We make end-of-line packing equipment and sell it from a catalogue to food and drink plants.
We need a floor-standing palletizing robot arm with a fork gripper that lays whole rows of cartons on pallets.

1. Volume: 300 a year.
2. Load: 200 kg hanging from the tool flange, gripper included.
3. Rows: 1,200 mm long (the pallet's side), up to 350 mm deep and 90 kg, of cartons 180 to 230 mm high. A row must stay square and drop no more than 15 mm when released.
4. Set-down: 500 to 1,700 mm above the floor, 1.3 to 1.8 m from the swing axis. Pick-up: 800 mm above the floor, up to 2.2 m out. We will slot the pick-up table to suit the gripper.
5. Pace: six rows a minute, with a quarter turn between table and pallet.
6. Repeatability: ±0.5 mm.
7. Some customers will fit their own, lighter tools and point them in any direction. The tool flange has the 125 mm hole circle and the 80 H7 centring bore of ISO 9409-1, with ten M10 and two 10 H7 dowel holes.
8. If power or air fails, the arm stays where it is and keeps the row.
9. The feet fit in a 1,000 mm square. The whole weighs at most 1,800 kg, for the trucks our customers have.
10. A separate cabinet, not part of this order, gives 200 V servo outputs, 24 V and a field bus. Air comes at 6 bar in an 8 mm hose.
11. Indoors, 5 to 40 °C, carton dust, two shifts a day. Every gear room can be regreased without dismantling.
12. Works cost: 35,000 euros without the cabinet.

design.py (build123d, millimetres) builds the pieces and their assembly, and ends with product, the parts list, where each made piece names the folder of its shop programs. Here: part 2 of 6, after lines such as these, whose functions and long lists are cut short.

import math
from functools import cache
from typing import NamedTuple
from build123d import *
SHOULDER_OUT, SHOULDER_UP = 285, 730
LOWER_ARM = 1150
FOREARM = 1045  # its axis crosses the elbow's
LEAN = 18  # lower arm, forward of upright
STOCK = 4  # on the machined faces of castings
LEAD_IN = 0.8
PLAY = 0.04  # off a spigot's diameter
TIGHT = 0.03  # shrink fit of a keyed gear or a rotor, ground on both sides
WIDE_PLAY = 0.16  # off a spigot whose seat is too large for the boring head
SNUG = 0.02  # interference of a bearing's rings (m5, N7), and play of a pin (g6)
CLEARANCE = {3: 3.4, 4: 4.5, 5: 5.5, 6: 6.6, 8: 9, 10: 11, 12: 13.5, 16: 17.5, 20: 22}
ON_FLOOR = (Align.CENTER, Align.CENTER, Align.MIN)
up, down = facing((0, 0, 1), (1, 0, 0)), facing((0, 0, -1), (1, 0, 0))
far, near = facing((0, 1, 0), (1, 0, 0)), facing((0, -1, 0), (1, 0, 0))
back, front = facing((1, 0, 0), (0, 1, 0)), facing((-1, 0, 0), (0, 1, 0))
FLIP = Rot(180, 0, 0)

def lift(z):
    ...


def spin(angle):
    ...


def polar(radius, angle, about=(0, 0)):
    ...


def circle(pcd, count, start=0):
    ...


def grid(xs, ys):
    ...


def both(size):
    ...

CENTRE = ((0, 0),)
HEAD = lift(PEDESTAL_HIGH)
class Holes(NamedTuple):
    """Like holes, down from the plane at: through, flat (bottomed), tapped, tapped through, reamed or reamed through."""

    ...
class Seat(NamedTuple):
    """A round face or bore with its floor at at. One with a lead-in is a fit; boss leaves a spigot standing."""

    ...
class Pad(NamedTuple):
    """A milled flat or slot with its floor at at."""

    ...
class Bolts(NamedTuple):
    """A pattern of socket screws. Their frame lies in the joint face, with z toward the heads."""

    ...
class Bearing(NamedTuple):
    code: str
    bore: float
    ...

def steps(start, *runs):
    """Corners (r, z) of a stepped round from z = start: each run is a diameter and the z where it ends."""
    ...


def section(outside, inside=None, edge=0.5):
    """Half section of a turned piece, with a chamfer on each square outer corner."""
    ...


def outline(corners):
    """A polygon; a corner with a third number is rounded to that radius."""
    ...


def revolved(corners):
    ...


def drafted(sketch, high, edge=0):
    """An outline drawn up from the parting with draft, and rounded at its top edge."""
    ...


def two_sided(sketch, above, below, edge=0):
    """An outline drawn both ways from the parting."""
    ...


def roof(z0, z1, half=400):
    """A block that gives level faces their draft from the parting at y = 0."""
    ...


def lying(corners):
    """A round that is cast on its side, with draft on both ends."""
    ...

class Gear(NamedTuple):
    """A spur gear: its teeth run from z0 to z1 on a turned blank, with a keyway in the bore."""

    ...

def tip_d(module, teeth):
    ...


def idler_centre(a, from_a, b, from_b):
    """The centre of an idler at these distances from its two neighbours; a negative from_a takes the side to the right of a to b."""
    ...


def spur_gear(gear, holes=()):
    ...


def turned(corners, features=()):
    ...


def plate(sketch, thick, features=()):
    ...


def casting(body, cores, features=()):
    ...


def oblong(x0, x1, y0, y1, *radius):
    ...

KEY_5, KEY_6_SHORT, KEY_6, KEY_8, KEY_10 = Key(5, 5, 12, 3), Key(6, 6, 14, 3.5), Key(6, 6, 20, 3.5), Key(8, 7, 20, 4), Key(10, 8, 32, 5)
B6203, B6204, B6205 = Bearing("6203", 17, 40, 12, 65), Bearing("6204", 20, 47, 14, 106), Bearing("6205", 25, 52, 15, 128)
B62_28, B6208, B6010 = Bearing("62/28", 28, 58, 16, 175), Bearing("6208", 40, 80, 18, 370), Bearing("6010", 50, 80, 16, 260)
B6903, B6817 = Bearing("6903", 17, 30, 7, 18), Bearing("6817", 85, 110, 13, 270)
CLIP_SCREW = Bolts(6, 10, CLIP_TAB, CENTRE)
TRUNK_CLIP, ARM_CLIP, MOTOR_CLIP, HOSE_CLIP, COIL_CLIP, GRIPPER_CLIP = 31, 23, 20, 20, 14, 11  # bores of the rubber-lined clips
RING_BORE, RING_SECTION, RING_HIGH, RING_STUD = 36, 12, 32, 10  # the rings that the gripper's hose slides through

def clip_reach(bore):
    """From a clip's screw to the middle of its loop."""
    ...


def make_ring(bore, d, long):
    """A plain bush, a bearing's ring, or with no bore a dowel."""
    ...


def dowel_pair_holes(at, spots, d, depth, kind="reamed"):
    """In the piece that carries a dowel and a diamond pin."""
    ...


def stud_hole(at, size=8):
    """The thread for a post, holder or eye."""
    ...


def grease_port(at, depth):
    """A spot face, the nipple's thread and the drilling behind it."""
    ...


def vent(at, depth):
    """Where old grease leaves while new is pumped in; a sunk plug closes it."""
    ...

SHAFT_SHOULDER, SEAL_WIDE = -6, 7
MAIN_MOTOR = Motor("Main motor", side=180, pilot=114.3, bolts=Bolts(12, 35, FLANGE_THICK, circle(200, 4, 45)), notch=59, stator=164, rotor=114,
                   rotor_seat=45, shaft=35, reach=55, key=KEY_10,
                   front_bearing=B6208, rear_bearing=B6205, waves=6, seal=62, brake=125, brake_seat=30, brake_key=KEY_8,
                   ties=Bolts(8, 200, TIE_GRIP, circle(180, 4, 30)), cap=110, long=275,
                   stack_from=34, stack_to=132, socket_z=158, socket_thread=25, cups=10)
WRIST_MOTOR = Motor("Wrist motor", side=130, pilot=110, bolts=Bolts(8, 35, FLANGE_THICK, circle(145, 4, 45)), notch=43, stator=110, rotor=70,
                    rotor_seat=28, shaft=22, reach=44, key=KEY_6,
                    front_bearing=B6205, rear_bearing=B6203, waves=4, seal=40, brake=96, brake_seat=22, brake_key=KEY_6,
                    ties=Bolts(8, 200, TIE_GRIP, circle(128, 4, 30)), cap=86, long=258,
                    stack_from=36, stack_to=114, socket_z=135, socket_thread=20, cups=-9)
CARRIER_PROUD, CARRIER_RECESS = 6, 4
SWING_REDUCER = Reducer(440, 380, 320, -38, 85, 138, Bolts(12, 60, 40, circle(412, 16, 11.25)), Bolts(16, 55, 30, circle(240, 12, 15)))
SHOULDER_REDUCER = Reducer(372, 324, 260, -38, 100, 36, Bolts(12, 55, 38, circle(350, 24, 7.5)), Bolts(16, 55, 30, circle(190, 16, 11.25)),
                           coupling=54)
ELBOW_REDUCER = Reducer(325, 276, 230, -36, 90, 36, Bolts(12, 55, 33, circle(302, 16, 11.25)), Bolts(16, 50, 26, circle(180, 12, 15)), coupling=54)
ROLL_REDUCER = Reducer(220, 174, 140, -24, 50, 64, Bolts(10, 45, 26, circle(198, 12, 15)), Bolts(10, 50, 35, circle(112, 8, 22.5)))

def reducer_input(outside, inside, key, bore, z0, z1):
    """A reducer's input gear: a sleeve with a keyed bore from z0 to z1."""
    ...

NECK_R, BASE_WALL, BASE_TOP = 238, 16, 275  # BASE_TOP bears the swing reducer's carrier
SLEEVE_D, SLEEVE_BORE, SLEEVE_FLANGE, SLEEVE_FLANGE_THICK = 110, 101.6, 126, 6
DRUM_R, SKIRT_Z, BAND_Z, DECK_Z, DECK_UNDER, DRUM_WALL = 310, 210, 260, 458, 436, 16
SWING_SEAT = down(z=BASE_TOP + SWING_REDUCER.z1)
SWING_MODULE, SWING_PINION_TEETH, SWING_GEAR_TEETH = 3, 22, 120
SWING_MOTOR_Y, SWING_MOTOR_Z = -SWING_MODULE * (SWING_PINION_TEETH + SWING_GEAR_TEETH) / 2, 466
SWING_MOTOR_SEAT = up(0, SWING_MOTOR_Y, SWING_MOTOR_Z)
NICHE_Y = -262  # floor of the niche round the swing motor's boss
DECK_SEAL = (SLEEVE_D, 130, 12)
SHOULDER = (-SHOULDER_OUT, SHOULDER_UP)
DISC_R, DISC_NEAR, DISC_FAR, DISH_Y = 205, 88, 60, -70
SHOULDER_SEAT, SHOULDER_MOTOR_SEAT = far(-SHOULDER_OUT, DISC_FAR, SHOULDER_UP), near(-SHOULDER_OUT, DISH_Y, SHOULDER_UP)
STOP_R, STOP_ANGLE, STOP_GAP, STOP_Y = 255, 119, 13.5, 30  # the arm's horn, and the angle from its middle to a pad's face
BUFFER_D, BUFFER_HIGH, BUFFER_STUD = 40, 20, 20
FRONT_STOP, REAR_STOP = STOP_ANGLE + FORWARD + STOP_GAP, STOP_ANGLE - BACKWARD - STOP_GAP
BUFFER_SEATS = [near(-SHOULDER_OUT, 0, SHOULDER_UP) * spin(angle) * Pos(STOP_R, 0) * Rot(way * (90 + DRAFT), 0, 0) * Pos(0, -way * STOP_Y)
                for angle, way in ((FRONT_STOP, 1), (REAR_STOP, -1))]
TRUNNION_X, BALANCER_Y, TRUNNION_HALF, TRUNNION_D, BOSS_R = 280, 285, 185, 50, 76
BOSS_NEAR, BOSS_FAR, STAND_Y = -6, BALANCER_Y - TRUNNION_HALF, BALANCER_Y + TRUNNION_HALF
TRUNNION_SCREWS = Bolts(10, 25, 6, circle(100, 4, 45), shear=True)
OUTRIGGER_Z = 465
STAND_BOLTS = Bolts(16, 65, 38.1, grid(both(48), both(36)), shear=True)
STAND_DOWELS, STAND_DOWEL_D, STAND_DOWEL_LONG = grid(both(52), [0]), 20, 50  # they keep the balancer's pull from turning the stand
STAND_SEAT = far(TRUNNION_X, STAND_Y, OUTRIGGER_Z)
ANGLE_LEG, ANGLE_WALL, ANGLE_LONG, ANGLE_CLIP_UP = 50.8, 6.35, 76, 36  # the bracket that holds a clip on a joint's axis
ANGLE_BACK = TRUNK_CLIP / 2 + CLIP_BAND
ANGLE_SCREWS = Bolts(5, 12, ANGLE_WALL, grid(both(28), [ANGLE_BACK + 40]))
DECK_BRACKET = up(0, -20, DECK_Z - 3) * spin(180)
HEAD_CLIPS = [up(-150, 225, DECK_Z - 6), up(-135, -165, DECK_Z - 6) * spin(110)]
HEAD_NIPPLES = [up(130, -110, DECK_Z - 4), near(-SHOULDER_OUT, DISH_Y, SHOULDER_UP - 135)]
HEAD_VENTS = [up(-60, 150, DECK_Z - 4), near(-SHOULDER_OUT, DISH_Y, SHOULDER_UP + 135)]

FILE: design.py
HEAD_CUTS = [
    Seat(SWING_SEAT, SWING_REDUCER.d + 4, STOCK + 1),
    Seat(SWING_SEAT * lift(SWING_REDUCER.z0 - 2), SWING_REDUCER.pilot, 2 - SWING_REDUCER.z0, LEAD_IN),
    Seat(down(z=DECK_UNDER + DECK_SEAL[2]), DECK_SEAL[1], DECK_SEAL[2], LEAD_IN),
    *SWING_REDUCER.case_bolts.tapped(SWING_SEAT),
    Pad(SWING_MOTOR_SEAT, 210, 210, STOCK + 4),
    Seat(SWING_MOTOR_SEAT * lift(-6), MAIN_MOTOR.pilot, 6, LEAD_IN),
    Seat(SWING_MOTOR_SEAT * lift(-68), 80, 62),
    *MAIN_MOTOR.bolts.tapped(SWING_MOTOR_SEAT),
    Pad(DECK_BRACKET * Pos(0, 44), 96, 57, 8),
    *ANGLE_SCREWS.tapped(DECK_BRACKET),
    *[feature for at in HEAD_CLIPS for feature in (Pad(at * Pos(14, 0), 60, 26, 10), *CLIP_SCREW.tapped(at))],
    *grease_port(HEAD_NIPPLES[0], 20),
    Seat(SHOULDER_SEAT, SHOULDER_REDUCER.d + 30, STOCK + 1),
    Seat(SHOULDER_SEAT * lift(SHOULDER_REDUCER.z0 - 2), SHOULDER_REDUCER.pilot, 2 - SHOULDER_REDUCER.z0, LEAD_IN),
    *SHOULDER_REDUCER.case_bolts.tapped(SHOULDER_SEAT),
    Seat(far(TRUNNION_X, BOSS_FAR, SHOULDER_UP), 2 * BOSS_R + 10, STOCK + 1),
    Pad(STAND_SEAT, 170, 150, STOCK + 1),
    *STAND_BOLTS.tapped(STAND_SEAT),
    Holes(STAND_SEAT, STAND_DOWELS, STAND_DOWEL_D - SNUG, STAND_DOWEL_LONG / 2 + 1, "reamed"),
    Seat(SHOULDER_MOTOR_SEAT, 300, STOCK + 1),
    Seat(SHOULDER_MOTOR_SEAT * lift(-30), MAIN_MOTOR.pilot, 30, LEAD_IN),
    *MAIN_MOTOR.bolts.tapped(SHOULDER_MOTOR_SEAT),
    *grease_port(HEAD_NIPPLES[1], 30)[1:],
    Seat(near(TRUNNION_X, BOSS_NEAR, SHOULDER_UP), 2 * BOSS_R + 10, STOCK + 1),
    Seat(near(TRUNNION_X, BOSS_FAR + 1, SHOULDER_UP), TRUNNION_D, BOSS_FAR + 1 - BOSS_NEAR, LEAD_IN),
    *TRUNNION_SCREWS.tapped(near(TRUNNION_X, BOSS_NEAR, SHOULDER_UP)),
]
HEAD_HOLES = [*(Holes(at, CENTRE, 8, BUFFER_STUD + 3, "tapped") for at in BUFFER_SEATS), *vent(HEAD_VENTS[0], 20), *vent(HEAD_VENTS[1], 30)]


def cheek_corners():
    """The upright under the shoulder disc, with the lug for the front stop."""
    return [(-95, 420), (-385, 420, 20), (-465, 480, 60), (-536, 566, 10), (*polar(STOP_R + 26, FRONT_STOP, SHOULDER), 8),
            polar(150, FRONT_STOP, SHOULDER), (-95, 700)]


@cache
def head_body():
    lug = [polar(150, REAR_STOP, SHOULDER), (*polar(STOP_R + 26, REAR_STOP, SHOULDER), 8), (-35, 900, 20), (-35, 790), (-150, 790)]
    web = [(-120, 832), (TRUNNION_X + 20, 820, 60), (TRUNNION_X + 68, SHOULDER_UP, 60), (TRUNNION_X + 68, 440), (85, 440), (85, 650, 60), (-120, 650)]
    with BuildPart() as body:
        add(revolved([(0, SKIRT_Z - 10), (DRUM_R + 5, SKIRT_Z - 10), (DRUM_R + 5, BAND_Z - 8, 5), (DRUM_R, BAND_Z, 5), (DRUM_R, DECK_Z - 14, 12),
                      (DRUM_R - 22, DECK_Z + 6), (0, DECK_Z + 6)]))
        add(roof(SKIRT_Z - 5, DECK_Z + 1), mode=Mode.INTERSECT)
        add(far(0, NICHE_Y - 70, 0) * drafted(outline(oblong(-175, 150, -DECK_UNDER, -BAND_Z, 24)), 70, 10), mode=Mode.SUBTRACT)
        with Locations((0, SWING_MOTOR_Y)):
            add(revolved([(0, BAND_Z - 20), (72, BAND_Z - 20), (84, 340, 100), (104, 425, 30), (104, DECK_Z - 10), (0, DECK_Z - 10)]))
        add(near(0, SWING_MOTOR_Y + 98, 0) * drafted(outline(oblong(-102, 102, DECK_UNDER - 8, SWING_MOTOR_Z + STOCK + 3, 10)), 196, 4))
        add(near() * two_sided(outline(cheek_corners()), DISC_NEAR - 20, DISC_FAR - 4, 5))
        add(near() * two_sided(outline(lug), 4, DISC_FAR - 8, 3))
        add(far(-SHOULDER_OUT, 0, SHOULDER_UP) * revolved([(0, DISH_Y - STOCK), (DISC_R - 38, DISH_Y - STOCK, 10), (DISC_R - 26, -DISC_NEAR, 8),
                (DISC_R - 2, -DISC_NEAR, 16), (DISC_R + 1, 0),
                                                          (DISC_R - 1, DISC_FAR + STOCK, 5), (0, DISC_FAR + STOCK)]))
        add(near() * two_sided(outline(web), 4, 38, 3))
        add(far(TRUNNION_X, 0, SHOULDER_UP) * revolved([(0, BOSS_NEAR - STOCK), (BOSS_R - 0.5, BOSS_NEAR - STOCK), (BOSS_R, 0), (BOSS_R - 2, 45),
                                                        (55, BOSS_FAR + STOCK), (0, BOSS_FAR + STOCK)]))
        add(near() * two_sided(outline(oblong(250, 398, 565, 612, 14)), 70, 36, 8))  # lifting shelf
        add(near() * two_sided(outline(oblong(240, 290, 800, 856, 10)), 8, 34, 4))  # sling lug
        add(far(TRUNNION_X, 0, OUTRIGGER_Z) * drafted(outline(oblong(*both(84), *both(72), 32)), STAND_Y + STOCK))
    return body.part


@cache
def head_cores():
    seat_z, inner = SWING_SEAT.position.Z - STOCK, DRUM_R - DRUM_WALL
    with BuildPart() as drum:
        add(revolved([(0, 120), (inner, 120), (inner, DECK_UNDER, 12), (232, DECK_UNDER, 10), (228, seat_z), (186, seat_z), (186, 400), (192, 404),
                      (192, DECK_UNDER, 5), (57, DECK_UNDER), (57, 500), (0, 500)]))
        add(roof(130, 495), mode=Mode.INTERSECT)
        split(bisect_by=Plane.XZ.offset(-NICHE_Y - DRUM_WALL), keep=Keep.BOTTOM)
        with Locations((0, SWING_MOTOR_Y)):
            add(revolved([(0, BAND_Z - 2), (56, BAND_Z - 2), (68, 340), (86, 425), (86, DECK_UNDER - 2),
                          (0, DECK_UNDER - 2)]).split(Plane.XZ.offset(22)))
            with Locations((0, -20, seat_z + 28)):
                Box(108, 66, 100, align=ON_FLOOR, mode=Mode.SUBTRACT)
            add(lying(oblong(0, 36, SWING_MOTOR_Z - 64, 520)))
        add(far(TRUNNION_X, 22, OUTRIGGER_Z) * drafted(outline(oblong(*both(64), *both(52), 20)), STAND_Y - 62, 6))
        add(STAND_SEAT * revolved([(0, -45), (26, -45), (23, 70), (0, 70)]))
    with BuildPart() as disc:
        add(far(-SHOULDER_OUT, 0, SHOULDER_UP) * revolved([(0, -130), (51, -130), (53, DISH_Y + 28), (184, DISH_Y + 28, 12), (184, 26, 10),
                (158, 26), (155, DISC_FAR + 60), (0, DISC_FAR + 60)]))
        add(near() * two_sided(outline([(-114, 462, 15), (-420, 462, 15), (-514, 570, 15), (-400, 635, 15), (-114, 668, 15)]), 40, 24, 6))
    trunnion = far(TRUNNION_X, 0, SHOULDER_UP) * revolved([(0, -70), (21.5, -70), (23, 0), (20, BOSS_FAR + 60), (0, BOSS_FAR + 60)])
    return [drum.part, disc.part, trunnion]


def make_turning_head():
    return casting(head_body(), head_cores(), HEAD_CUTS + HEAD_HOLES)


# Swing drive
SWING_GEAR_Z, SWING_GEAR_WIDE, SWING_GEAR_BORE = 405, 25, 130
SWING_GEAR_SCREWS = Bolts(6, 20, 14, circle(152, 8))
SWING_GEAR = Gear(SWING_MODULE, SWING_GEAR_TEETH, 0, SWING_GEAR_WIDE, oblong(0, tip_d(SWING_MODULE, SWING_GEAR_TEETH) / 2, 0, SWING_GEAR_WIDE))
SWING_GEAR_CUTS = [Seat(down(z=SWING_GEAR_WIDE + 0.5), SWING_GEAR_BORE, SWING_GEAR_WIDE + 0.5, LEAD_IN),
                   *SWING_GEAR_SCREWS.clear(up(), sunk=SWING_GEAR_WIDE - SWING_GEAR_SCREWS.grip)]
SWING_PINION = Gear(SWING_MODULE, SWING_PINION_TEETH, -63, -34,
                    section(steps(-63, (tip_d(SWING_MODULE, SWING_PINION_TEETH), -34), (54, SHAFT_SHOULDER)),
                            steps(-63, (MAIN_MOTOR.shaft - TIGHT, SHAFT_SHOULDER))), MAIN_MOTOR.key, MAIN_MOTOR.shaft)
SLEEVE_Z = BASE_TOP - SLEEVE_FLANGE_THICK
CABLE_SLEEVE = section(steps(SLEEVE_Z, (SLEEVE_FLANGE - WIDE_PLAY, BASE_TOP), (SLEEVE_D, DECK_Z - 6)), steps(SLEEVE_Z, (SLEEVE_BORE, DECK_Z - 6)), 1)


def make_swing_gear():
    return spur_gear(SWING_GEAR, SWING_GEAR_CUTS)


def make_swing_pinion():
    return spur_gear(SWING_PINION)


def make_cable_sleeve():
    return turned(CABLE_SLEEVE)


def make_swing_input():
    """The reducer's hollow centre shaft; z = 0 bears the swing gear."""
    return turned(section(steps(-110, *SWING_REDUCER.journal(SWING_SEAT.position.Z - SWING_GEAR_Z - 30, -6.8), (170, 0),
                                (SWING_GEAR_BORE - PLAY, 10)), steps(-110, (SLEEVE_D + 6, 10))), SWING_GEAR_SCREWS.tapped(up(), through=6.8))


def make_buffer():
    return turned([(0, -BUFFER_STUD), (4, -BUFFER_STUD), (4, 0), (BUFFER_D / 2, 0), (BUFFER_D / 2, BUFFER_HIGH, 3), (0, BUFFER_HIGH)])


ANGLE_CLIP = near(-clip_reach(TRUNK_CLIP), ANGLE_BACK, ANGLE_CLIP_UP)
ANGLE_HOLES = [*ANGLE_SCREWS.clear(up()), *CLIP_SCREW.tapped(ANGLE_CLIP, through=ANGLE_WALL)]


def angle_bar(leg, wall, long, heel, features):
    """An equal angle along x: it stands on z = 0, with its upright's back at y = heel."""
    with BuildPart() as angle:
        with BuildSketch(Plane.YZ):
            with Locations((heel, 0)):
                Rectangle(leg, wall, align=Align.MIN)
                Rectangle(wall, leg, align=Align.MIN)
        extrude(amount=long / 2, both=True)
        for feature in features:
            add(feature.cutters(), mode=Mode.SUBTRACT)
    return angle.part


def make_clip_bracket():
    return angle_bar(ANGLE_LEG, ANGLE_WALL, ANGLE_LONG, ANGLE_BACK, ANGLE_HOLES)


# ---------------------------------------------------------------- Lower arm
ARM_PARTING, ARM_WALL, ARM_BEVEL = 245, 13, 48
ARM_ROWS = [  # z, front, rear, near, far
    (0, -180, 100, 172, 280), (190, -207, 78, 164, 312), (355, -200, 62, 108, 326),  # up to the knee
    (790, -110, 140, 184, 330), (980, -103, 146, 222, 331), (1150, -125, 125, 230, 331),
]
HORN_ROWS = [  # the boss that meets the stops, from its tip down into the arm: y, and the corners (x, z, radius) of its section
    (8, [(-136, 178, 10), (-178, 232, 22), (-165, 268, 20), (-96, 257, 10), (-78, 210, 10)]),
    (50, [(-137, 175, 12), (-183, 234, 30), (-170, 298, 22), (-94, 260, 10), (-75, 208, 10)]),
    (120, [(-168, 158, 22), (-193, 215, 44), (-178, 362, 24), (36, 254, 16), (32, 207, 12)]),
    (215, [(-171, 152, 24), (-198, 214, 46), (-182, 369, 26), (41, 256, 18), (36, 203, 14)]),
]
HORN_CORE_ROWS = [
    (26, [(-132, 193, 5), (-165, 235, 10), (-157, 260, 8), (-105, 247, 5), (-94, 215, 5)]),
    (58, [(-134, 189, 6), (-169, 237, 14), (-160, 281, 8), (-99, 249, 6), (-86, 215, 6)]),
    (128, [(-159, 174, 8), (-179, 217, 24), (-166, 340, 10), (21, 246, 6), (19, 218, 6)]),
    (225, [(-162, 168, 10), (-184, 216, 26), (-170, 347, 12), (26, 248, 7), (23, 214, 7)]),
]
DENT = far(40, 128, 745) * Rot(-10, 0, 0) * spin(11)
FOOT_HUB_R, TOP_HUB_R, CUP_R, MOUTH_R = 190, 184, 144, 120
FOOT_FACE, FOOT_COVER_Y, TOP_COVER_Y = DISC_FAR + SHOULDER_REDUCER.z1, 300, 340
ELBOW_MOTOR_Y, ELBOW_SEAT_Y = 60, 130
TOP_FACE = ELBOW_SEAT_Y + ELBOW_REDUCER.z1
CRANK_R, CRANK_D, CRANK_SPIGOT, CRANK_SUNK, EYE_WIDE = 190, 48, 40, 30, 38.1  # the balancer's pin
CRANK_SEAT = far(CRANK_R, BALANCER_Y - EYE_WIDE / 2 - 1, 0)
CRANK_BOLT = Bolts(16, 110, CRANK_SUNK + EYE_WIDE + 12, CENTRE, shear=True)
HUB_COVER_THICK = 6.35
HUB_COVER_SCREWS = Bolts(6, 16, HUB_COVER_THICK, circle(264, 6))
HUB_COVERS = [far(0, FOOT_COVER_Y, 0), far(0, TOP_COVER_Y, LOWER_ARM) * spin(180)]
ARM_HUBS = [(near(0, FOOT_FACE, 0), SHOULDER_REDUCER), (near(0, TOP_FACE, LOWER_ARM), ELBOW_REDUCER)]
ARM_CUTS = [
    *[feature for at, r in ARM_HUBS for feature in (
        Seat(at * lift(CARRIER_RECESS), r.pilot + 24, 3 * STOCK),
        Seat(at, r.hub, CARRIER_RECESS, LEAD_IN),
        Holes(at, r.carrier_bolts.spots, CLEARANCE[16], r.carrier_bolts.grip + STOCK),
        r.carrier_bolts.clear(at * FLIP, sunk=STOCK + 1)[0])],
    *[feature for at in HUB_COVERS for feature in (Seat(at, 2 * CUP_R + 10, STOCK + 2), *HUB_COVER_SCREWS.tapped(at))],
    Seat(CRANK_SEAT, 88, STOCK + 1),
    Seat(CRANK_SEAT * lift(-CRANK_SUNK - 1), CRANK_SPIGOT, CRANK_SUNK + 1, LEAD_IN),
    *CRANK_BOLT.tapped(CRANK_SEAT * lift(-CRANK_SUNK)),
]


def arm_loft(rows, wall=0):
    """Ten-sided sections with rounded corners, widest at the parting; each row is a crease."""
    with BuildPart() as body:
        for z, x0, x1, y0, y1 in rows:
            x0, x1, y0, y1 = x0 + wall, x1 - wall, y0 + wall, y1 - wall
            mid = max(ARM_PARTING, y0 + 14) if wall else ARM_PARTING
            wide, low, high = ARM_BEVEL - wall / 2, min(ARM_BEVEL, 0.55 * (mid - y0)), min(ARM_BEVEL, 0.5 * (y1 - mid))
            side = [(wide, y0, 12), (0.035 * (mid - y0 - low), y0 + low, 6), (0, mid), (0.035 * (y1 - high - mid), y1 - high, 10), (wide, y1, 12)]
            with BuildSketch(Plane.XY.offset(z)):
                add(outline([(x1 - c[0], *c[1:]) for c in side] + [(x0 + c[0], *c[1:]) for c in side[::-1]]))
        loft(ruled=True)
    return body.part


def horn_loft(rows):
    with BuildPart() as horn:
        for y, corners in rows:
            with BuildSketch(Plane.XZ.offset(-y)):
                add(outline(corners))
        loft(ruled=True)
    return horn.part


@cache
def arm_body():
    foot, top = FOOT_FACE - CARRIER_RECESS - STOCK, TOP_FACE - CARRIER_RECESS - STOCK
    with BuildPart() as body:
        add(arm_loft(ARM_ROWS))
        add(far() * revolved([(0, foot), (FOOT_HUB_R - 22, foot), (FOOT_HUB_R - 2, foot + 14, 10), (FOOT_HUB_R, ARM_PARTING),
                              (FOOT_HUB_R - 1, ARM_PARTING + 12, 8), (CUP_R + 1, ARM_PARTING + 14, 4),
                              (CUP_R - 1, FOOT_COVER_Y + STOCK), (0, FOOT_COVER_Y + STOCK)]))
        add(far(z=LOWER_ARM) * revolved([(0, top), (TOP_HUB_R - 30, top), (TOP_HUB_R - 1, top + 12, 10), (TOP_HUB_R, ARM_PARTING),
                                         (TOP_HUB_R - 3, TOP_COVER_Y - 6, 26), (CUP_R + 2, TOP_COVER_Y - 4),
                                         (CUP_R, TOP_COVER_Y + STOCK), (0, TOP_COVER_Y + STOCK)]))
        add(far(CRANK_R) * revolved([(0, 188), (44, 188, 12), (46, ARM_PARTING), (42, CRANK_SEAT.position.Y + STOCK),
                                     (0, CRANK_SEAT.position.Y + STOCK)]))
        add(horn_loft(HORN_ROWS))
        add(DENT * drafted(outline(oblong(*both(44), *both(82), 42)), 53, 4), mode=Mode.SUBTRACT)  # the oval dent under the elbow
    return body.part


@cache
def arm_cores():
    foot, top = (at.position.Y + r.carrier_bolts.grip + 3 for at, r in ARM_HUBS)
    rows = [(60, -150, 80, 184, 284), (190, -200, 70, 170, 308), *ARM_ROWS[2:-2], (980, -100, 126, 228, 325), (1080, -90, 100, 250, 320)]
    with BuildPart() as core:
        add(arm_loft(rows, ARM_WALL))
        add(far() * revolved([(0, foot), (160, foot, 10), (160, ARM_PARTING - 6, 10), (MOUTH_R + 2, ARM_PARTING), (MOUTH_R - 1, FOOT_COVER_Y + 60),
                              (0, FOOT_COVER_Y + 60)]))
        add(far(z=LOWER_ARM) * revolved([(0, top), (162, top, 12), (162, TOP_COVER_Y - 26, 16), (MOUTH_R + 1, TOP_COVER_Y - 24),
                                         (MOUTH_R - 1, TOP_COVER_Y + 60), (0, TOP_COVER_Y + 60)]))
        add(horn_loft(HORN_CORE_ROWS))
    return [core.part, CRANK_SEAT * revolved([(0, 3 - CRANK_SUNK), (15, 3 - CRANK_SUNK, 3), (16.5, 2), (15, 60), (0, 60)])]


def make_lower_arm():
    return casting(arm_body(), arm_cores(), ARM_CUTS)


HUB_COVER_HOLES = ANGLE_SCREWS.tapped(up(z=HUB_COVER_THICK), through=HUB_COVER_THICK)


def hub_cover_outline():
    with BuildSketch() as cover:
        Circle(CUP_R - 1)
        with Locations(*HUB_COVER_SCREWS.spots):
            Circle(CLEARANCE[6] / 2, mode=Mode.SUBTRACT)
        add(outline(oblong(-40, 40, -75, ANGLE_BACK + 6, 18)), mode=Mode.SUBTRACT)  # the harness and its plugs pass here
    return cover.sketch


def make_hub_cover():
    return plate(hub_cover_outline(), HUB_COVER_THICK, HUB_COVER_HOLES)


# ---------------------------------------------------------------- Balancer
# Its origin lies between the trunnions, which run along x; the rod points to +z
def crank_pin(lean):
    """Distance and rise angle from the trunnions to the lower arm's pin."""
    x, z = polar(CRANK_R, lean, (-SHOULDER_OUT - TRUNNION_X, 0))
    return math.hypot(x, z), math.degrees(math.atan2(z, -x))


EYE_Z, BALANCER_RISE = crank_pin(LEAN)
BALANCER = HEAD * Pos(TRUNNION_X, BALANCER_Y, SHOULDER_UP) * Rot(0, BALANCER_RISE, 0) * front()
CAN_R, CAN_BORE_R, CAN_REAR, CAN_FLOOR, CAN_FRONT, CAN_NOSE = 152, 135, -245, 230, 252, 274
CAN_SCREWS = Bolts(8, 30, 16, circle(287, 8, 22.5), shear=True)
ROD_D, ROD_BUSH_D, ROD_BUSH_LONG = 38.1, 44.5, 38
PIVOT_BUSH = (TRUNNION_D + 0.06, 55, 30)
EYE_BEARING = Bearing("RNA4908", CRANK_D, 62, 22, 155)  # its needles run on the hardened pin
EYE_R, EYE_NECK, STUD_LONG = 42, 80, 64
ROD_LONG, SPRING_PLATE_THICK = 505, 22
ROD_Z = EYE_Z - EYE_NECK - ROD_LONG
SPRING_LONG = CAN_FLOOR - ROD_Z
OUTER_SPRING, INNER_SPRING, SPRING_FREE = (255, 26.99, 6.4), (175, 19.05, 9.8), 550  # outside, wire, active coils: 11 kN upright, 30 kN at full lean
SPRING_GRADE = "51CrV4, 1500 MPa"
PLATE_BOLT = Bolts(20, 60, SPRING_PLATE_THICK, CENTRE)
CAN_BOSSES = [back(TRUNNION_HALF - 0.5), front(0.5 - TRUNNION_HALF)]
CAN_CUTS = [
    Seat(down(z=CAN_REAR), 2 * CAN_R + 20, STOCK + 2),
    Seat(down(z=CAN_REAR + 6), 2 * CAN_BORE_R + 4, 6, LEAD_IN),
    *CAN_SCREWS.tapped(down(z=CAN_REAR)),
    Seat(up(z=CAN_NOSE), 110, STOCK + 2),
    Seat(up(z=CAN_FLOOR - 2), ROD_BUSH_D, CAN_NOSE - CAN_FLOOR + 2, LEAD_IN),
    *[feature for at in CAN_BOSSES for feature in (Seat(at, 110, STOCK + 2),
                                                   Seat(at * lift(-PIVOT_BUSH[2] - 2), PIVOT_BUSH[1], PIVOT_BUSH[2] + 2, LEAD_IN))],
]
CAN_CAP_CUTS = [Seat(down(z=-4), 2 * CAN_R + 30, STOCK + 1), Seat(up(z=30), 110, STOCK + 1),
                Seat(down(), 2 * CAN_R + 20, 4, LEAD_IN, boss=2 * CAN_BORE_R + 4 - 0.1), *CAN_SCREWS.clear(up(), sunk=14)]
ROD_HOLES = [*PLATE_BOLT.tapped(down()), Holes(up(z=ROD_LONG), CENTRE, 20, STUD_LONG / 2 + 4, "tapped")]
SPRING_PLATE = section(steps(-SPRING_PLATE_THICK, (260, 0), (130, 8)), steps(-SPRING_PLATE_THICK, (22, 0), (ROD_D + 0.1, 8)), 1)
EYE_CUTS = [Seat(up(z=-1), EYE_BEARING.d - TIGHT, EYE_WIDE + 1, LEAD_IN), Pad(back(EYE_NECK, 0, EYE_WIDE / 2), 70, 70, 4),
            Holes(back(EYE_NECK, 0, EYE_WIDE / 2), CENTRE, 20, STUD_LONG / 2 + 4, "tapped")]
CRANK_PIN = section(steps(-CRANK_SUNK, (CRANK_SPIGOT - SNUG, 0), (CRANK_D, EYE_WIDE + 2), (68, EYE_WIDE + 12)),
                    steps(-CRANK_SUNK, (CLEARANCE[16], EYE_WIDE + 12)))
STAND_THICK = STAND_BOLTS.grip
STAND_EYE = up(0, OUTRIGGER_Z - SHOULDER_UP, STAND_THICK)
STAND_CUTS = [Seat(STAND_EYE * lift(-STAND_THICK - 0.5), TRUNNION_D, STAND_THICK + 0.5, LEAD_IN), *TRUNNION_SCREWS.tapped(STAND_EYE),
              *STAND_BOLTS.clear(up()),
              Holes(up(z=STAND_THICK), STAND_DOWELS, STAND_DOWEL_D + SNUG, STAND_THICK, "reamed through")]
TRUNNION_HEAD_D, TRUNNION_HEAD = 136, 17
TRUNNION_HOLES = TRUNNION_SCREWS.clear(up(), sunk=TRUNNION_HEAD - TRUNNION_SCREWS.grip)
NEAR_TRUNNION, FAR_TRUNNION = (section(steps(-wall - PIVOT_BUSH[2], (TRUNNION_D - SNUG, 0), (TRUNNION_HEAD_D, TRUNNION_HEAD)), edge=2)
                               for wall in (BOSS_FAR - BOSS_NEAR, STAND_THICK))


@cache
def can_body():
    rear, nose = CAN_REAR - STOCK - 1, CAN_NOSE + STOCK
    with BuildPart() as body:
        add(lying([(0, rear), (CAN_R, rear), (CAN_R, CAN_FRONT - 46), (CAN_R + 4, CAN_FRONT - 40), (CAN_R + 4, CAN_FRONT, 10), (0, CAN_FRONT)]))
        add(lying([(0, CAN_FRONT - 6), (60, CAN_FRONT - 6), (47, CAN_FRONT + 7, 8), (44, nose), (0, nose)]))
        for at in CAN_BOSSES:
            add(at * spin(90) * lying([(0, -60), (62, -60), (46, STOCK), (0, STOCK)]))
    return body.part


@cache
def can_cores():
    return [lying([(0, CAN_REAR - 120), (CAN_BORE_R, CAN_REAR - 120), (CAN_BORE_R, CAN_FLOOR, 6), (18, CAN_FLOOR), (18, CAN_NOSE + 50),
                   (0, CAN_NOSE + 50)])]


def make_balancer_housing():
    return casting(can_body(), can_cores(), CAN_CUTS)


@cache
def can_cap_body():
    return revolved([(0, -4 - STOCK), (CAN_R + 1, -4 - STOCK), (CAN_R, 26, 20), (52, 28), (51, 34), (0, 34)])  # with a boss to hold it by


def can_cap_cores():
    return [revolved([(0, -48), (120, -48), (122, -4 - STOCK), (118, 16, 10), (0, 18)])]


def make_balancer_cap():
    return casting(can_cap_body(), can_cap_cores(), CAN_CAP_CUTS)


def make_balancer_rod():
    return turned(oblong(0, ROD_D / 2, 0, ROD_LONG), ROD_HOLES)


def make_eye_stud():
    return turned(section(steps(-STUD_LONG, (20, 0))))


def make_spring_plate():
    return turned(SPRING_PLATE)


def coil_spring(outside, wire, _coils):
    return turned(oblong(outside / 2 - wire, outside / 2, 0, SPRING_LONG))


def make_outer_spring():
    return coil_spring(*OUTER_SPRING)


def make_inner_spring():
    return coil_spring(*INNER_SPRING)


def rod_eye_outline():
    with BuildSketch() as eye:
        Circle(EYE_R)
        add(outline(oblong(0, EYE_NECK + 3, -24, 24, 2)))
        fillet(eye.vertices().filter_by(lambda v: 20 < v.X < 50), 20)
    return eye.sketch


def make_rod_eye():
    return plate(rod_eye_outline(), EYE_WIDE, EYE_CUTS)


def make_eye_bearing():
    return make_ring(EYE_BEARING.bore + PLAY, EYE_BEARING.d, EYE_BEARING.wide)


def make_crank_pin():
    return turned(CRANK_PIN)


def make_near_trunnion():
    return turned(NEAR_TRUNNION, TRUNNION_HOLES)


def make_far_trunnion():
    return turned(FAR_TRUNNION, TRUNNION_HOLES)


def balancer_stand_outline():
    top = OUTRIGGER_Z - SHOULDER_UP - BOSS_R
    return outline([(-BOSS_R, 62, 20), (-BOSS_R, top, BOSS_R - 2), (BOSS_R, top, BOSS_R - 2), (BOSS_R, 62, 20)])


def make_balancer_stand():
    return plate(balancer_stand_outline(), STAND_THICK, STAND_CUTS)


# ---------------------------------------------------------------- Elbow housing and wrist gear case
def station(s, u=0, v=0):
    """A place s along the forearm from the elbow axis; u runs to the far side and v downward."""
    return front(-s) * Pos(u, v)


WRIST_AXES = ("twist", "bend", "roll")  # their motors from the far side on, and their gears from the rear on
CASE_REAR, CASE_FLOOR, CASE_SPLIT, COVER_FLANGE, COVER_FLOOR, COVER_FRONT, NOSE_END = 165, 187, 243, 260, 266, 280, 335
CASE_NEAR, CASE_BOTTOM = -360, 276
CROWN_NEAR, CROWN_FAR, CROWN_TOP, CROWN_UNDER, CROWN_REAR = -78, 62, -207, -110, 66  # the block on top, which carries the hose's guide
NOSE_R, ELBOW_DISC_R = 111, 166
TRAIN_MODULE, PINION_TEETH, IDLER_TEETH, WHEEL_TEETH, TRAIN_WIDE = 2, 46, 58, 90, 20
TRAIN_PLANES = (192, 216, 240)
MOTOR_ROW_FAR, MOTOR_ROW_DOWN, MOTOR_ROW_PITCH = -20, 200, WRIST_MOTOR.side + 2
PINION_SPOTS = [(MOTOR_ROW_FAR - k * MOTOR_ROW_PITCH, MOTOR_ROW_DOWN) for k in range(3)]
TO_WHEEL, TO_IDLER, TO_PINION = (TRAIN_MODULE * (IDLER_TEETH + teeth) / 2 for teeth in (WHEEL_TEETH, IDLER_TEETH, PINION_TEETH))
ROLL_IDLER = polar(TO_WHEEL, 163)
IDLER_SPOTS = [*(idler_centre((0, 0), -TO_WHEEL, spot, TO_PINION) for spot in PINION_SPOTS[:2]), ROLL_IDLER,
               idler_centre(ROLL_IDLER, TO_IDLER, PINION_SPOTS[2], TO_PINION)]
IDLER_TRAINS = (0, 1, 2, 2)  # the roll motor lies furthest out, and has two idlers
WRIST_MOTOR_SEATS = [station(CASE_REAR, *spot) * FLIP for spot in PINION_SPOTS]
AXLE_FLOOR, AXLE_SPIGOT, AXLE_SUNK = CASE_FLOOR - 2, 20, 5
ELBOW_SEAT, ELBOW_MOTOR_SEAT = far(y=ELBOW_SEAT_Y), near(y=ELBOW_MOTOR_Y)
CASE_SCREWS = Bolts(10, 35, 15, ((-56, -186), (40, -186), (-70, -104), (96, -88), (125, 30), (128, 181), (38, 260), (-86, 263), (-218, 263),
                                 (-340, 256), (-336, 108), (-197, -15)))
CASE_DOWELS, CASE_DOWEL_D = ((-348, 170), (132, 85)), 10
BRIDGE_SEAT = up(-200, 112, 167)
BRIDGE_SCREWS = Bolts(8, 20, 6.35, grid(both(25), [0]))
CASE_CLIP = back(STOCK - CASE_REAR - 1, -280, -88) * spin(125)
CROWN_GUIDE, CROWN_POST = up(-124, -30, -CROWN_TOP - 5) * spin(-40), near(-150, CROWN_NEAR + 4, 144) * spin(90)
AXLE_WASHER = (10.5, 28, 3)
SIDE_CLIPS = [ELBOW_MOTOR_SEAT * spin(62) * Pos(130, 0), near(150, ELBOW_MOTOR_Y, -45) * spin(180)]
ELBOW_NIPPLE, ELBOW_VENT = (near(105, ELBOW_MOTOR_Y, z) for z in both(70))
CASE_NIPPLE, CASE_VENT = station(COVER_FLANGE - 1, -20, 215), station(COVER_FRONT, -190, 105)
CORD_EYE_SEAT, CORD_EYE = far(20 - NOSE_END, NOSE_R + 0.7), (20, 8, 18)  # DIN 580, M6
ELBOW_HOLES = vent(ELBOW_VENT, 34)
COVER_HOLES = [*vent(CASE_VENT, 16), stud_hole(CORD_EYE_SEAT, CLIP_SCREW.size)]
ELBOW_CUTS = [
    Pad(station(CASE_SPLIT, -104, 35), 560, 530, STOCK + 1),
    Seat(station(AXLE_FLOOR), 56, 3),
    Seat(station(AXLE_FLOOR - B6203.wide), B6203.seat, B6203.wide, LEAD_IN),
    Seat(station(AXLE_FLOOR - B6203.wide - 1), 32, 1),
    *[feature for spot in IDLER_SPOTS for feature in (Seat(station(AXLE_FLOOR, *spot), 34, 3),
                                                      Seat(station(AXLE_FLOOR - AXLE_SUNK, *spot), AXLE_SPIGOT, AXLE_SUNK, 0.5))],
    Holes(station(AXLE_FLOOR - AXLE_SUNK), IDLER_SPOTS, 10, AXLE_FLOOR - AXLE_SUNK - CASE_REAR + STOCK, "tapped through"),
    *CASE_SCREWS.tapped(station(CASE_SPLIT)),
    *dowel_pair_holes(station(CASE_SPLIT), CASE_DOWELS, CASE_DOWEL_D, 13),
    Seat(ELBOW_SEAT, 2 * ELBOW_DISC_R + 2, 20),
    Seat(ELBOW_SEAT * lift(ELBOW_REDUCER.z0 - 2), ELBOW_REDUCER.pilot, 2 - ELBOW_REDUCER.z0, LEAD_IN),
    *ELBOW_REDUCER.case_bolts.tapped(ELBOW_SEAT),
    Pad(ELBOW_MOTOR_SEAT * Pos(38, -48), 288, 284, 14),
    Pad(ELBOW_MOTOR_SEAT * Pos(70, 125), 200, 110, 14),
    Seat(ELBOW_MOTOR_SEAT * lift(-33), MAIN_MOTOR.pilot, 33, LEAD_IN),
    *MAIN_MOTOR.bolts.tapped(ELBOW_MOTOR_SEAT),
    Seat(CASE_CLIP * Pos(11, 0), 48, 2),
    *[hole for at in (*SIDE_CLIPS, CASE_CLIP) for hole in CLIP_SCREW.tapped(at)],
    Seat(CROWN_POST, 22, 4),
    stud_hole(CROWN_POST),
    Seat(CROWN_GUIDE, 22, 8),
    Holes(CROWN_GUIDE, CENTRE, CLIP_SCREW.size, RING_STUD + 2, "tapped"),
    *grease_port(ELBOW_NIPPLE, 34)[1:],
    Pad(BRIDGE_SEAT * Pos(-12, 4), 110, 72, 8),
    *BRIDGE_SCREWS.tapped(BRIDGE_SEAT),
    Pad(WRIST_MOTOR_SEATS[1] * Pos(-12, -10), 3 * MOTOR_ROW_PITCH + 23, MOTOR_ROW_PITCH + 22, STOCK + 1),
    *[feature for at, spot in zip(WRIST_MOTOR_SEATS, PINION_SPOTS) for feature in (
        Seat(station(CASE_REAR - 0.5, *spot), WRIST_MOTOR.pilot, CASE_SPLIT - CASE_REAR + 0.5, LEAD_IN), *WRIST_MOTOR.bolts.tapped(at))],
]
COVER_CUTS = [
    Pad(station(CASE_SPLIT, -104, 35) * FLIP, 560, 530, STOCK + 1),
    Holes(station(CASE_SPLIT) * FLIP, tuple((u, -v) for u, v in CASE_DOWELS), CASE_DOWEL_D, 13, "reamed"),
    *[Seat(station(COVER_FLOOR + 6, *spot) * FLIP, 24, 7) for spot in IDLER_SPOTS[2:]],
    Seat(station(NOSE_END), 2 * NOSE_R + 20, STOCK + 1),
    Seat(station(NOSE_END - 6), 150, 6, LEAD_IN),
    Seat(station(308), 100, STOCK + 1),
    Seat(station(308 - B6010.wide), B6010.seat, B6010.wide, LEAD_IN),
    *CASE_SCREWS.clear(station(CASE_SPLIT), sunk=34),
    *grease_port(CASE_NIPPLE, 15),
]


def gear_case_outline():
    """The crown, the round of the three wheels, and the skirt that spreads over the row of motors."""
    return outline([(CROWN_NEAR, CROWN_TOP, 24), (CROWN_FAR, CROWN_TOP, 24), (CROWN_FAR, -128, 16), (122, -100, 50), (154, 168, 70),
                    (62, CASE_BOTTOM, 36), (CASE_NEAR, CASE_BOTTOM, 30), (CASE_NEAR, 80, 70), (CROWN_NEAR, -106, 40)])


def gear_room_outline():
    return outline([(-48, -100, 80), (92, -100, 90), (132, 164, 64), (42, 252, 60), (-337, 252, 50), (-337, 150, 60), (-290, 58, 62)])


def cover_swell_outline(wall=0):
    """The cover swells over the foremost gears only, which run from the nose to the near corner."""
    with BuildSketch() as swell:
        add(outline([(-48, -100, 80), (100, -100, 92), (100, 92, 90), (-290, 266, 50), (-338, 236, 40), (-334, 150, 60), (-290, 58, 62)]))
        if wall:
            offset(amount=wall)
    return swell.sketch


def crown_outline():
    return outline([(CROWN_NEAR, CROWN_TOP, 24), (CROWN_FAR - 4, CROWN_TOP, 24), (CROWN_FAR + 24, CROWN_UNDER, 24), (CROWN_NEAR, CROWN_UNDER, 24)])


@cache
def elbow_body():
    r, parting = ELBOW_DISC_R, CASE_SPLIT + STOCK
    near_y, far_y, fall = ELBOW_MOTOR_Y - 2, ELBOW_SEAT_Y + 2, (parting + r) * math.tan(math.radians(1.1))
    with BuildPart() as side:
        with BuildSketch(Plane.XZ):
            with BuildLine():
                ThreePointArc(polar(r, -88.5), (r, 0), polar(r, 88.5))
                Polyline(polar(r, 88.5), (-parting, r + 5), (-parting, -r - 5), polar(r, -88.5))
            make_face()
        extrude(amount=-200)
        with BuildSketch():
            add(outline([(r + 1, near_y), (r + 1, far_y), (-parting, far_y + fall), (-parting, near_y - fall)]))
        extrude(amount=200, both=True, mode=Mode.INTERSECT)
    with BuildPart() as body:
        add(station(parting) * drafted(gear_case_outline(), parting - CASE_REAR + STOCK, 14).mirror(Plane.XY))
        add(station(parting) * drafted(crown_outline(), parting - CROWN_REAR, 18).mirror(Plane.XY))
        add(side.part)
    return body.part


@cache
def elbow_cores():
    parting = CASE_SPLIT + STOCK
    pocket = outline([(-58, -126, 10), (-58, -160, 10), (-30, -186, 10), (14, -186, 10), (46, -160, 10), (46, -126, 10)])  # in the crown
    with BuildPart() as gears:
        add(station(parting) * two_sided(gear_room_outline(), 50, parting - CASE_FLOOR, 4))
    crown = station(parting) * two_sided(pocket, 90, parting - CROWN_REAR - 18, 4)
    floor, rim = ELBOW_MOTOR_Y + 26, ELBOW_DISC_R + 2
    with BuildPart() as reducer:
        with BuildSketch(Plane.XZ.offset(-floor)) as pockets:
            add(outline([(-60, -150), (-168, -150), (-168, 103), (-216, 103), (-216, 144), (-60, 144)]))
            Circle(rim, mode=Mode.SUBTRACT)
            Rectangle(400, 120, mode=Mode.SUBTRACT)
            fillet(pockets.vertices(), 5)
        extrude(amount=floor - ELBOW_SEAT_Y - 45)
        add(far() * revolved([(0, floor), (112, floor), (120, floor - 5), (152, floor - 5, 5), (152, floor + 10, 5), (134, floor + 10),
                              (134, ELBOW_SEAT_Y + 30), (0, ELBOW_SEAT_Y + 30)]))
    return [gears.part, crown, reducer.part]


def make_elbow_housing():
    return casting(elbow_body(), elbow_cores(), ELBOW_CUTS + ELBOW_HOLES)


FOREARM_BOLTS = Bolts(12, 40, 18, circle(196, 12, 15))
COVER_CUTS += FOREARM_BOLTS.tapped(station(NOSE_END))


@cache
def gear_cover_body():
    parting = CASE_SPLIT - STOCK
    with BuildPart() as body:
        add(station(parting) * drafted(gear_case_outline(), COVER_FLANGE - parting, 6))
        add(station(parting) * drafted(cover_swell_outline(15), COVER_FRONT - parting, 18))
        add(station(parting) * drafted(outline(oblong(-44, 28, CROWN_TOP + 14, 0, 26)), COVER_FRONT + 4 - parting, 20))  # the nose's rib
        add(station(0) * revolved([(0, COVER_FLANGE - 2), (NOSE_R + 6, COVER_FLANGE - 2), (NOSE_R + 5, COVER_FRONT + 4, 10),
                                   (NOSE_R + 1, COVER_FRONT + 16, 10), (NOSE_R, NOSE_END + STOCK), (71, NOSE_END + STOCK), (69, 312, 6), (0, 312)]))
    return body.part


@cache
def gear_cover_cores():
    with BuildPart() as core:
        add(station(CASE_SPLIT - STOCK) * two_sided(cover_swell_outline(), COVER_FLOOR - CASE_SPLIT + STOCK, 40, 4))
        add(station(0) * revolved([(0, COVER_FLOOR - 1), (80, COVER_FLOOR - 1), (76, 284, 8), (36.5, 284), (35, 345), (0, 345)]))
    return [core.part]


def make_gear_cover():
    return casting(gear_cover_body(), gear_cover_cores(), COVER_CUTS + COVER_HOLES)

# ---------------------------------------------------------------- Forearm and its three shafts (z is the station)
FOREARM_R, FOREARM_WALL, BULGE_R, BULGE_FROM, BULGE_AT, FOREARM_END = 84, 12, 111, 590, 660, 722
NECK_FROM = FOREARM_END + ROLL_REDUCER.z1
MITRE_APEX, WRIST_FLANGE = 150, 220  # back from the wrist centre
NECK_END = FOREARM - WRIST_FLANGE
FOREARM_NIPPLE, FOREARM_VENT = far(0, FOREARM_R - 2, 535), near(0, 2 - FOREARM_R, 570)
HOSE_POST, HOSE_POST_LONG = near(0, 2 - FOREARM_R, 535) * spin(90), 120
FOREARM_SIDE_HOLES = [*grease_port(FOREARM_NIPPLE, 12)[:2], *grease_port(FOREARM_VENT, 12)[:2], Holes(HOSE_POST * lift(4), CENTRE, 20, 4, "flat"),
                      Holes(HOSE_POST, CENTRE, 8, FOREARM_WALL - 2, "tapped through")]
FOREARM_CUTS = [
    Seat(down(z=NOSE_END - 5), 2 * NOSE_R + 20, STOCK + 2),
    Seat(down(z=NOSE_END), 2 * NOSE_R + 20, 5, LEAD_IN, boss=150 - WIDE_PLAY),
    Holes(down(z=NOSE_END), FOREARM_BOLTS.spots, CLEARANCE[12], FOREARM_BOLTS.grip + STOCK),
    Seat(up(z=FOREARM_END), 2 * BULGE_R + 20, STOCK + 2),
    Seat(up(z=FOREARM_END + ROLL_REDUCER.z0 - 2), ROLL_REDUCER.pilot, 2 - ROLL_REDUCER.z0, LEAD_IN),
    *ROLL_REDUCER.case_bolts.tapped(up(z=FOREARM_END)),
]
FOREARM_BACK_FACE = Seat(up(z=NOSE_END + FOREARM_BOLTS.grip), 2 * NOSE_R + 20, 8, boss=2 * FOREARM_R + 6)  # under the bolts' heads


@cache
def forearm_body():
    end = FOREARM_END + STOCK + 1
    with BuildPart() as body:
        add(lying([(0, NOSE_END - 5 - STOCK), (FOREARM_R, NOSE_END - 5 - STOCK), (FOREARM_R, BULGE_FROM, 80), (BULGE_R, BULGE_AT, 50),
                   (BULGE_R, end), (0, end)]))
        add(lying(oblong(0, NOSE_R, NOSE_END - STOCK - 1, NOSE_END + FOREARM_BOLTS.grip + STOCK + 1)))
    return body.part


@cache
def forearm_cores():
    r = FOREARM_R - FOREARM_WALL
    return [lying([(0, 270), (62, 270), (62, 360), (r, 380), (r, BULGE_FROM + 5), (83, BULGE_AT - 20), (83, FOREARM_END + 60),
                   (0, FOREARM_END + 60)])]


def make_forearm():
    return casting(forearm_body(), forearm_cores(), [*FOREARM_CUTS, FOREARM_BACK_FACE, *FOREARM_SIDE_HOLES])


TWIST_PLANE, BEND_PLANE, ROLL_PLANE = TRAIN_PLANES
WHEEL_D, IDLER_D, PINION_D = (tip_d(TRAIN_MODULE, teeth) for teeth in (WHEEL_TEETH, IDLER_TEETH, PINION_TEETH))
ROLL_BEARING_AT = 308 - B6010.wide
ROLL_TUBE, ROLL_TUBE_WALL, ROLL_FROM, ROLL_TO, ROLL_SEAT = 50.8, 6.35, 258, 712, 40
BEND_TUBE, BEND_TUBE_WALL, BEND_SEAT = 28.575, 4.76, 40
BEND_FROM, BEND_TO = BEND_PLANE, FOREARM - MITRE_APEX - 48
TWIST_BAR, TWIST_FROM, TWIST_TO, TWIST_SEATS = 17.462, AXLE_FLOOR - B6203.wide, FOREARM - MITRE_APEX - 19, (39, 28)
# The front bearings slide on and the mitres are shrunk on at 150 C, so that no press force passes through the gear case
BEND_NOSE, TWIST_NOSE = B62_28.bore - SNUG, B6903.bore - SNUG
TWIST_WHEEL = Gear(TRAIN_MODULE, WHEEL_TEETH, TWIST_PLANE, TWIST_PLANE + TRAIN_WIDE,
                   section(steps(AXLE_FLOOR, (26, TWIST_PLANE), (WHEEL_D, TWIST_PLANE + TRAIN_WIDE)),
                           steps(AXLE_FLOOR, (B6203.journal - TIGHT, TWIST_PLANE + TRAIN_WIDE))), KEY_5, 17)
BEND_WHEEL = Gear(TRAIN_MODULE, WHEEL_TEETH, BEND_PLANE, BEND_PLANE + TRAIN_WIDE,
                  section(steps(BEND_PLANE, (WHEEL_D, BEND_PLANE + TRAIN_WIDE), (38, ROLL_PLANE)),
                          steps(BEND_PLANE, (B62_28.journal - TIGHT, ROLL_PLANE))), KEY_6_SHORT, B62_28.bore)
ROLL_WHEEL = Gear(TRAIN_MODULE, WHEEL_TEETH, ROLL_PLANE, ROLL_PLANE + TRAIN_WIDE,
                  section(steps(ROLL_PLANE, (WHEEL_D, ROLL_PLANE + TRAIN_WIDE), (68, ROLL_BEARING_AT - 2), (59.5, ROLL_BEARING_AT)),
                          steps(ROLL_PLANE, (B62_28.seat, ROLL_PLANE + B62_28.wide), (B6010.journal - TIGHT, ROLL_BEARING_AT))), KEY_8, 50)
IDLER_LIP = 3
IDLER = Gear(TRAIN_MODULE, IDLER_TEETH, 0, TRAIN_WIDE, section(steps(0, (IDLER_D, TRAIN_WIDE)), steps(0, (41, IDLER_LIP), (B6204.seat, TRAIN_WIDE))))
ROLL_SHAFT = section(steps(ROLL_FROM, (B6010.journal, ROLL_BEARING_AT + B6010.wide), (ROLL_TUBE, ROLL_TO - ROLL_SEAT), (50 - SNUG, ROLL_TO)),
                     steps(ROLL_FROM, (ROLL_TUBE - 2 * ROLL_TUBE_WALL, ROLL_TO)), 0)
ROLL_KEYS = [KEY_8.seat(50, z) for z in (ROLL_FROM + 17, ROLL_TO - 18)]
TWIST_SHAFT = section(steps(TWIST_FROM, (B6203.journal, TWIST_FROM + TWIST_SEATS[0]), (TWIST_BAR, TWIST_TO - TWIST_SEATS[1]),
                            (TWIST_NOSE, TWIST_TO)), edge=0)
TWIST_KEYS = [KEY_5.seat(17, z) for z in (TWIST_PLANE + 9, TWIST_TO - 9.5)]
BEND_SHAFT = section(steps(BEND_FROM, (B62_28.journal, BEND_FROM + BEND_SEAT), (BEND_TUBE, BEND_TO - BEND_SEAT), (BEND_NOSE, BEND_TO)),
                     steps(BEND_FROM, (BEND_TUBE - 2 * BEND_TUBE_WALL, BEND_TO)), 0)
BEND_KEYS = [KEY_6_SHORT.seat(B62_28.bore, z) for z in (BEND_FROM + 12, BEND_TO - 12)]


def train_pinion(plane):
    """In its motor's frame."""
    z0, z1 = CASE_REAR - plane - TRAIN_WIDE, CASE_REAR - plane
    m = WRIST_MOTOR
    inside = steps(z0, (30, -m.reach - 1), (m.shaft - TIGHT, SHAFT_SHOULDER))
    return Gear(TRAIN_MODULE, PINION_TEETH, z0, z1, section(steps(z0, (PINION_D, z1), (40, SHAFT_SHOULDER)), inside), m.key, m.shaft)


def idler_axle(plane):
    shoulder = plane + IDLER_LIP
    end = shoulder + B6204.wide - 0.2
    return section(steps(AXLE_FLOOR - AXLE_SUNK + 0.5, (AXLE_SPIGOT - SNUG, AXLE_FLOOR), (28, shoulder), (B6204.journal, end)),
                   steps(AXLE_FLOOR - AXLE_SUNK + 0.5, (CLEARANCE[10], end)))


def make_twist_pinion():
    return spur_gear(train_pinion(TWIST_PLANE))


def make_bend_pinion():
    return spur_gear(train_pinion(BEND_PLANE))


def make_roll_pinion():
    return spur_gear(train_pinion(ROLL_PLANE))


def make_twist_axle():
    return turned(idler_axle(TWIST_PLANE))


def make_bend_axle():
    return turned(idler_axle(BEND_PLANE))


def make_roll_axle():
    return turned(idler_axle(ROLL_PLANE))


def make_idler():
    return spur_gear(IDLER)


def make_twist_wheel():
    return spur_gear(TWIST_WHEEL)


def make_bend_wheel():
    return spur_gear(BEND_WHEEL)


def make_roll_wheel():
    return spur_gear(ROLL_WHEEL)


def make_roll_shaft():
    return turned(ROLL_SHAFT, ROLL_KEYS)


def make_twist_shaft():
    return turned(TWIST_SHAFT, TWIST_KEYS)


def make_bend_shaft():
    return turned(BEND_SHAFT, BEND_KEYS)


def make_roll_input():
    z0 = ROLL_TO - ROLL_SEAT
    return reducer_input(steps(z0, *ROLL_REDUCER.journal(FOREARM_END, NECK_FROM - 8)), steps(z0, (50, ROLL_TO + 1), (40, NECK_FROM - 8)), KEY_8, 50,
                         z0, ROLL_TO + 1)


# ---------------------------------------------------------------- Wrist (x runs back along the forearm, y along the bend axis)
WRIST_R, TAIL_R, CHEEK_IN, CHEEK_OUT, COVER_HIGH, BRIDGE_R = 128, 74, 67, 128, 30, 54
ROOM_R, TAIL_ROOM_R = 107, 57
NECK_D, NECK_SPIGOT, WRIST_FLANGE_THICK = 176, 88, 18
WRIST_BOLTS = Bolts(10, 35, WRIST_FLANGE_THICK, tuple(polar(76, a + side) for a in (57, 79, 101, 123) for side in (0, 180)))
NECK_BEARING_AT = NECK_END - 2 - B62_28.wide
WRIST_NECK = section(steps(NECK_FROM - CARRIER_RECESS, (NECK_D, NECK_END), (NECK_SPIGOT - PLAY, NECK_END + 5)),
                     steps(NECK_FROM - CARRIER_RECESS, (ROLL_REDUCER.hub, NECK_FROM), (52, NECK_BEARING_AT), (B62_28.seat, NECK_END + 5)), 1)
NECK_HOLDER = spin(205) * back(NECK_D / 2, 0, NECK_END - 34) * spin(135)
NECK_SIDE_HOLES = [stud_hole(NECK_HOLDER)]
WRIST_NECK_HOLES = [*ROLL_REDUCER.carrier_bolts.clear(up(z=NECK_FROM), sunk=NECK_END - NECK_FROM - ROLL_REDUCER.carrier_bolts.grip),
                    *WRIST_BOLTS.tapped(up(z=NECK_END))]
# Four like cartridges carry the mitre shafts
CARTRIDGE_D, CARTRIDGE_FLANGE, CARTRIDGE_NOSE, CARTRIDGE_SEAT, CARTRIDGE_END = 86, 108, 51, 110, 118
CARTRIDGE_SCREWS = Bolts(5, 16, CARTRIDGE_END - CARTRIDGE_SEAT, circle(97, 4, 45))
CARTRIDGE = section(steps(CARTRIDGE_NOSE, (B6817.journal, CARTRIDGE_NOSE + B6817.wide), (CARTRIDGE_D - SNUG, CARTRIDGE_SEAT),
                          (CARTRIDGE_FLANGE, CARTRIDGE_END)),
                    steps(CARTRIDGE_NOSE, (B6204.seat, CARTRIDGE_NOSE + B6204.wide), (41, CARTRIDGE_END - B6204.wide), (B6204.seat, CARTRIDGE_END)))
CARTRIDGE_HOLES = CARTRIDGE_SCREWS.clear(up(z=CARTRIDGE_SEAT))
SPACER_FROM, SPACER_TO = CARTRIDGE_NOSE + B6204.wide, CARTRIDGE_END - B6204.wide  # between the inner rings: it keeps press and end screw off the balls
BEARING_SPACER = section(steps(SPACER_FROM, (27, SPACER_TO)), steps(SPACER_FROM, (20.2, SPACER_TO)), 0.3)
HUB_D, HUB_STEP = 36, (25, CARTRIDGE_END + 5)  # a hub's keyway runs out through the step that bears on the inner ring
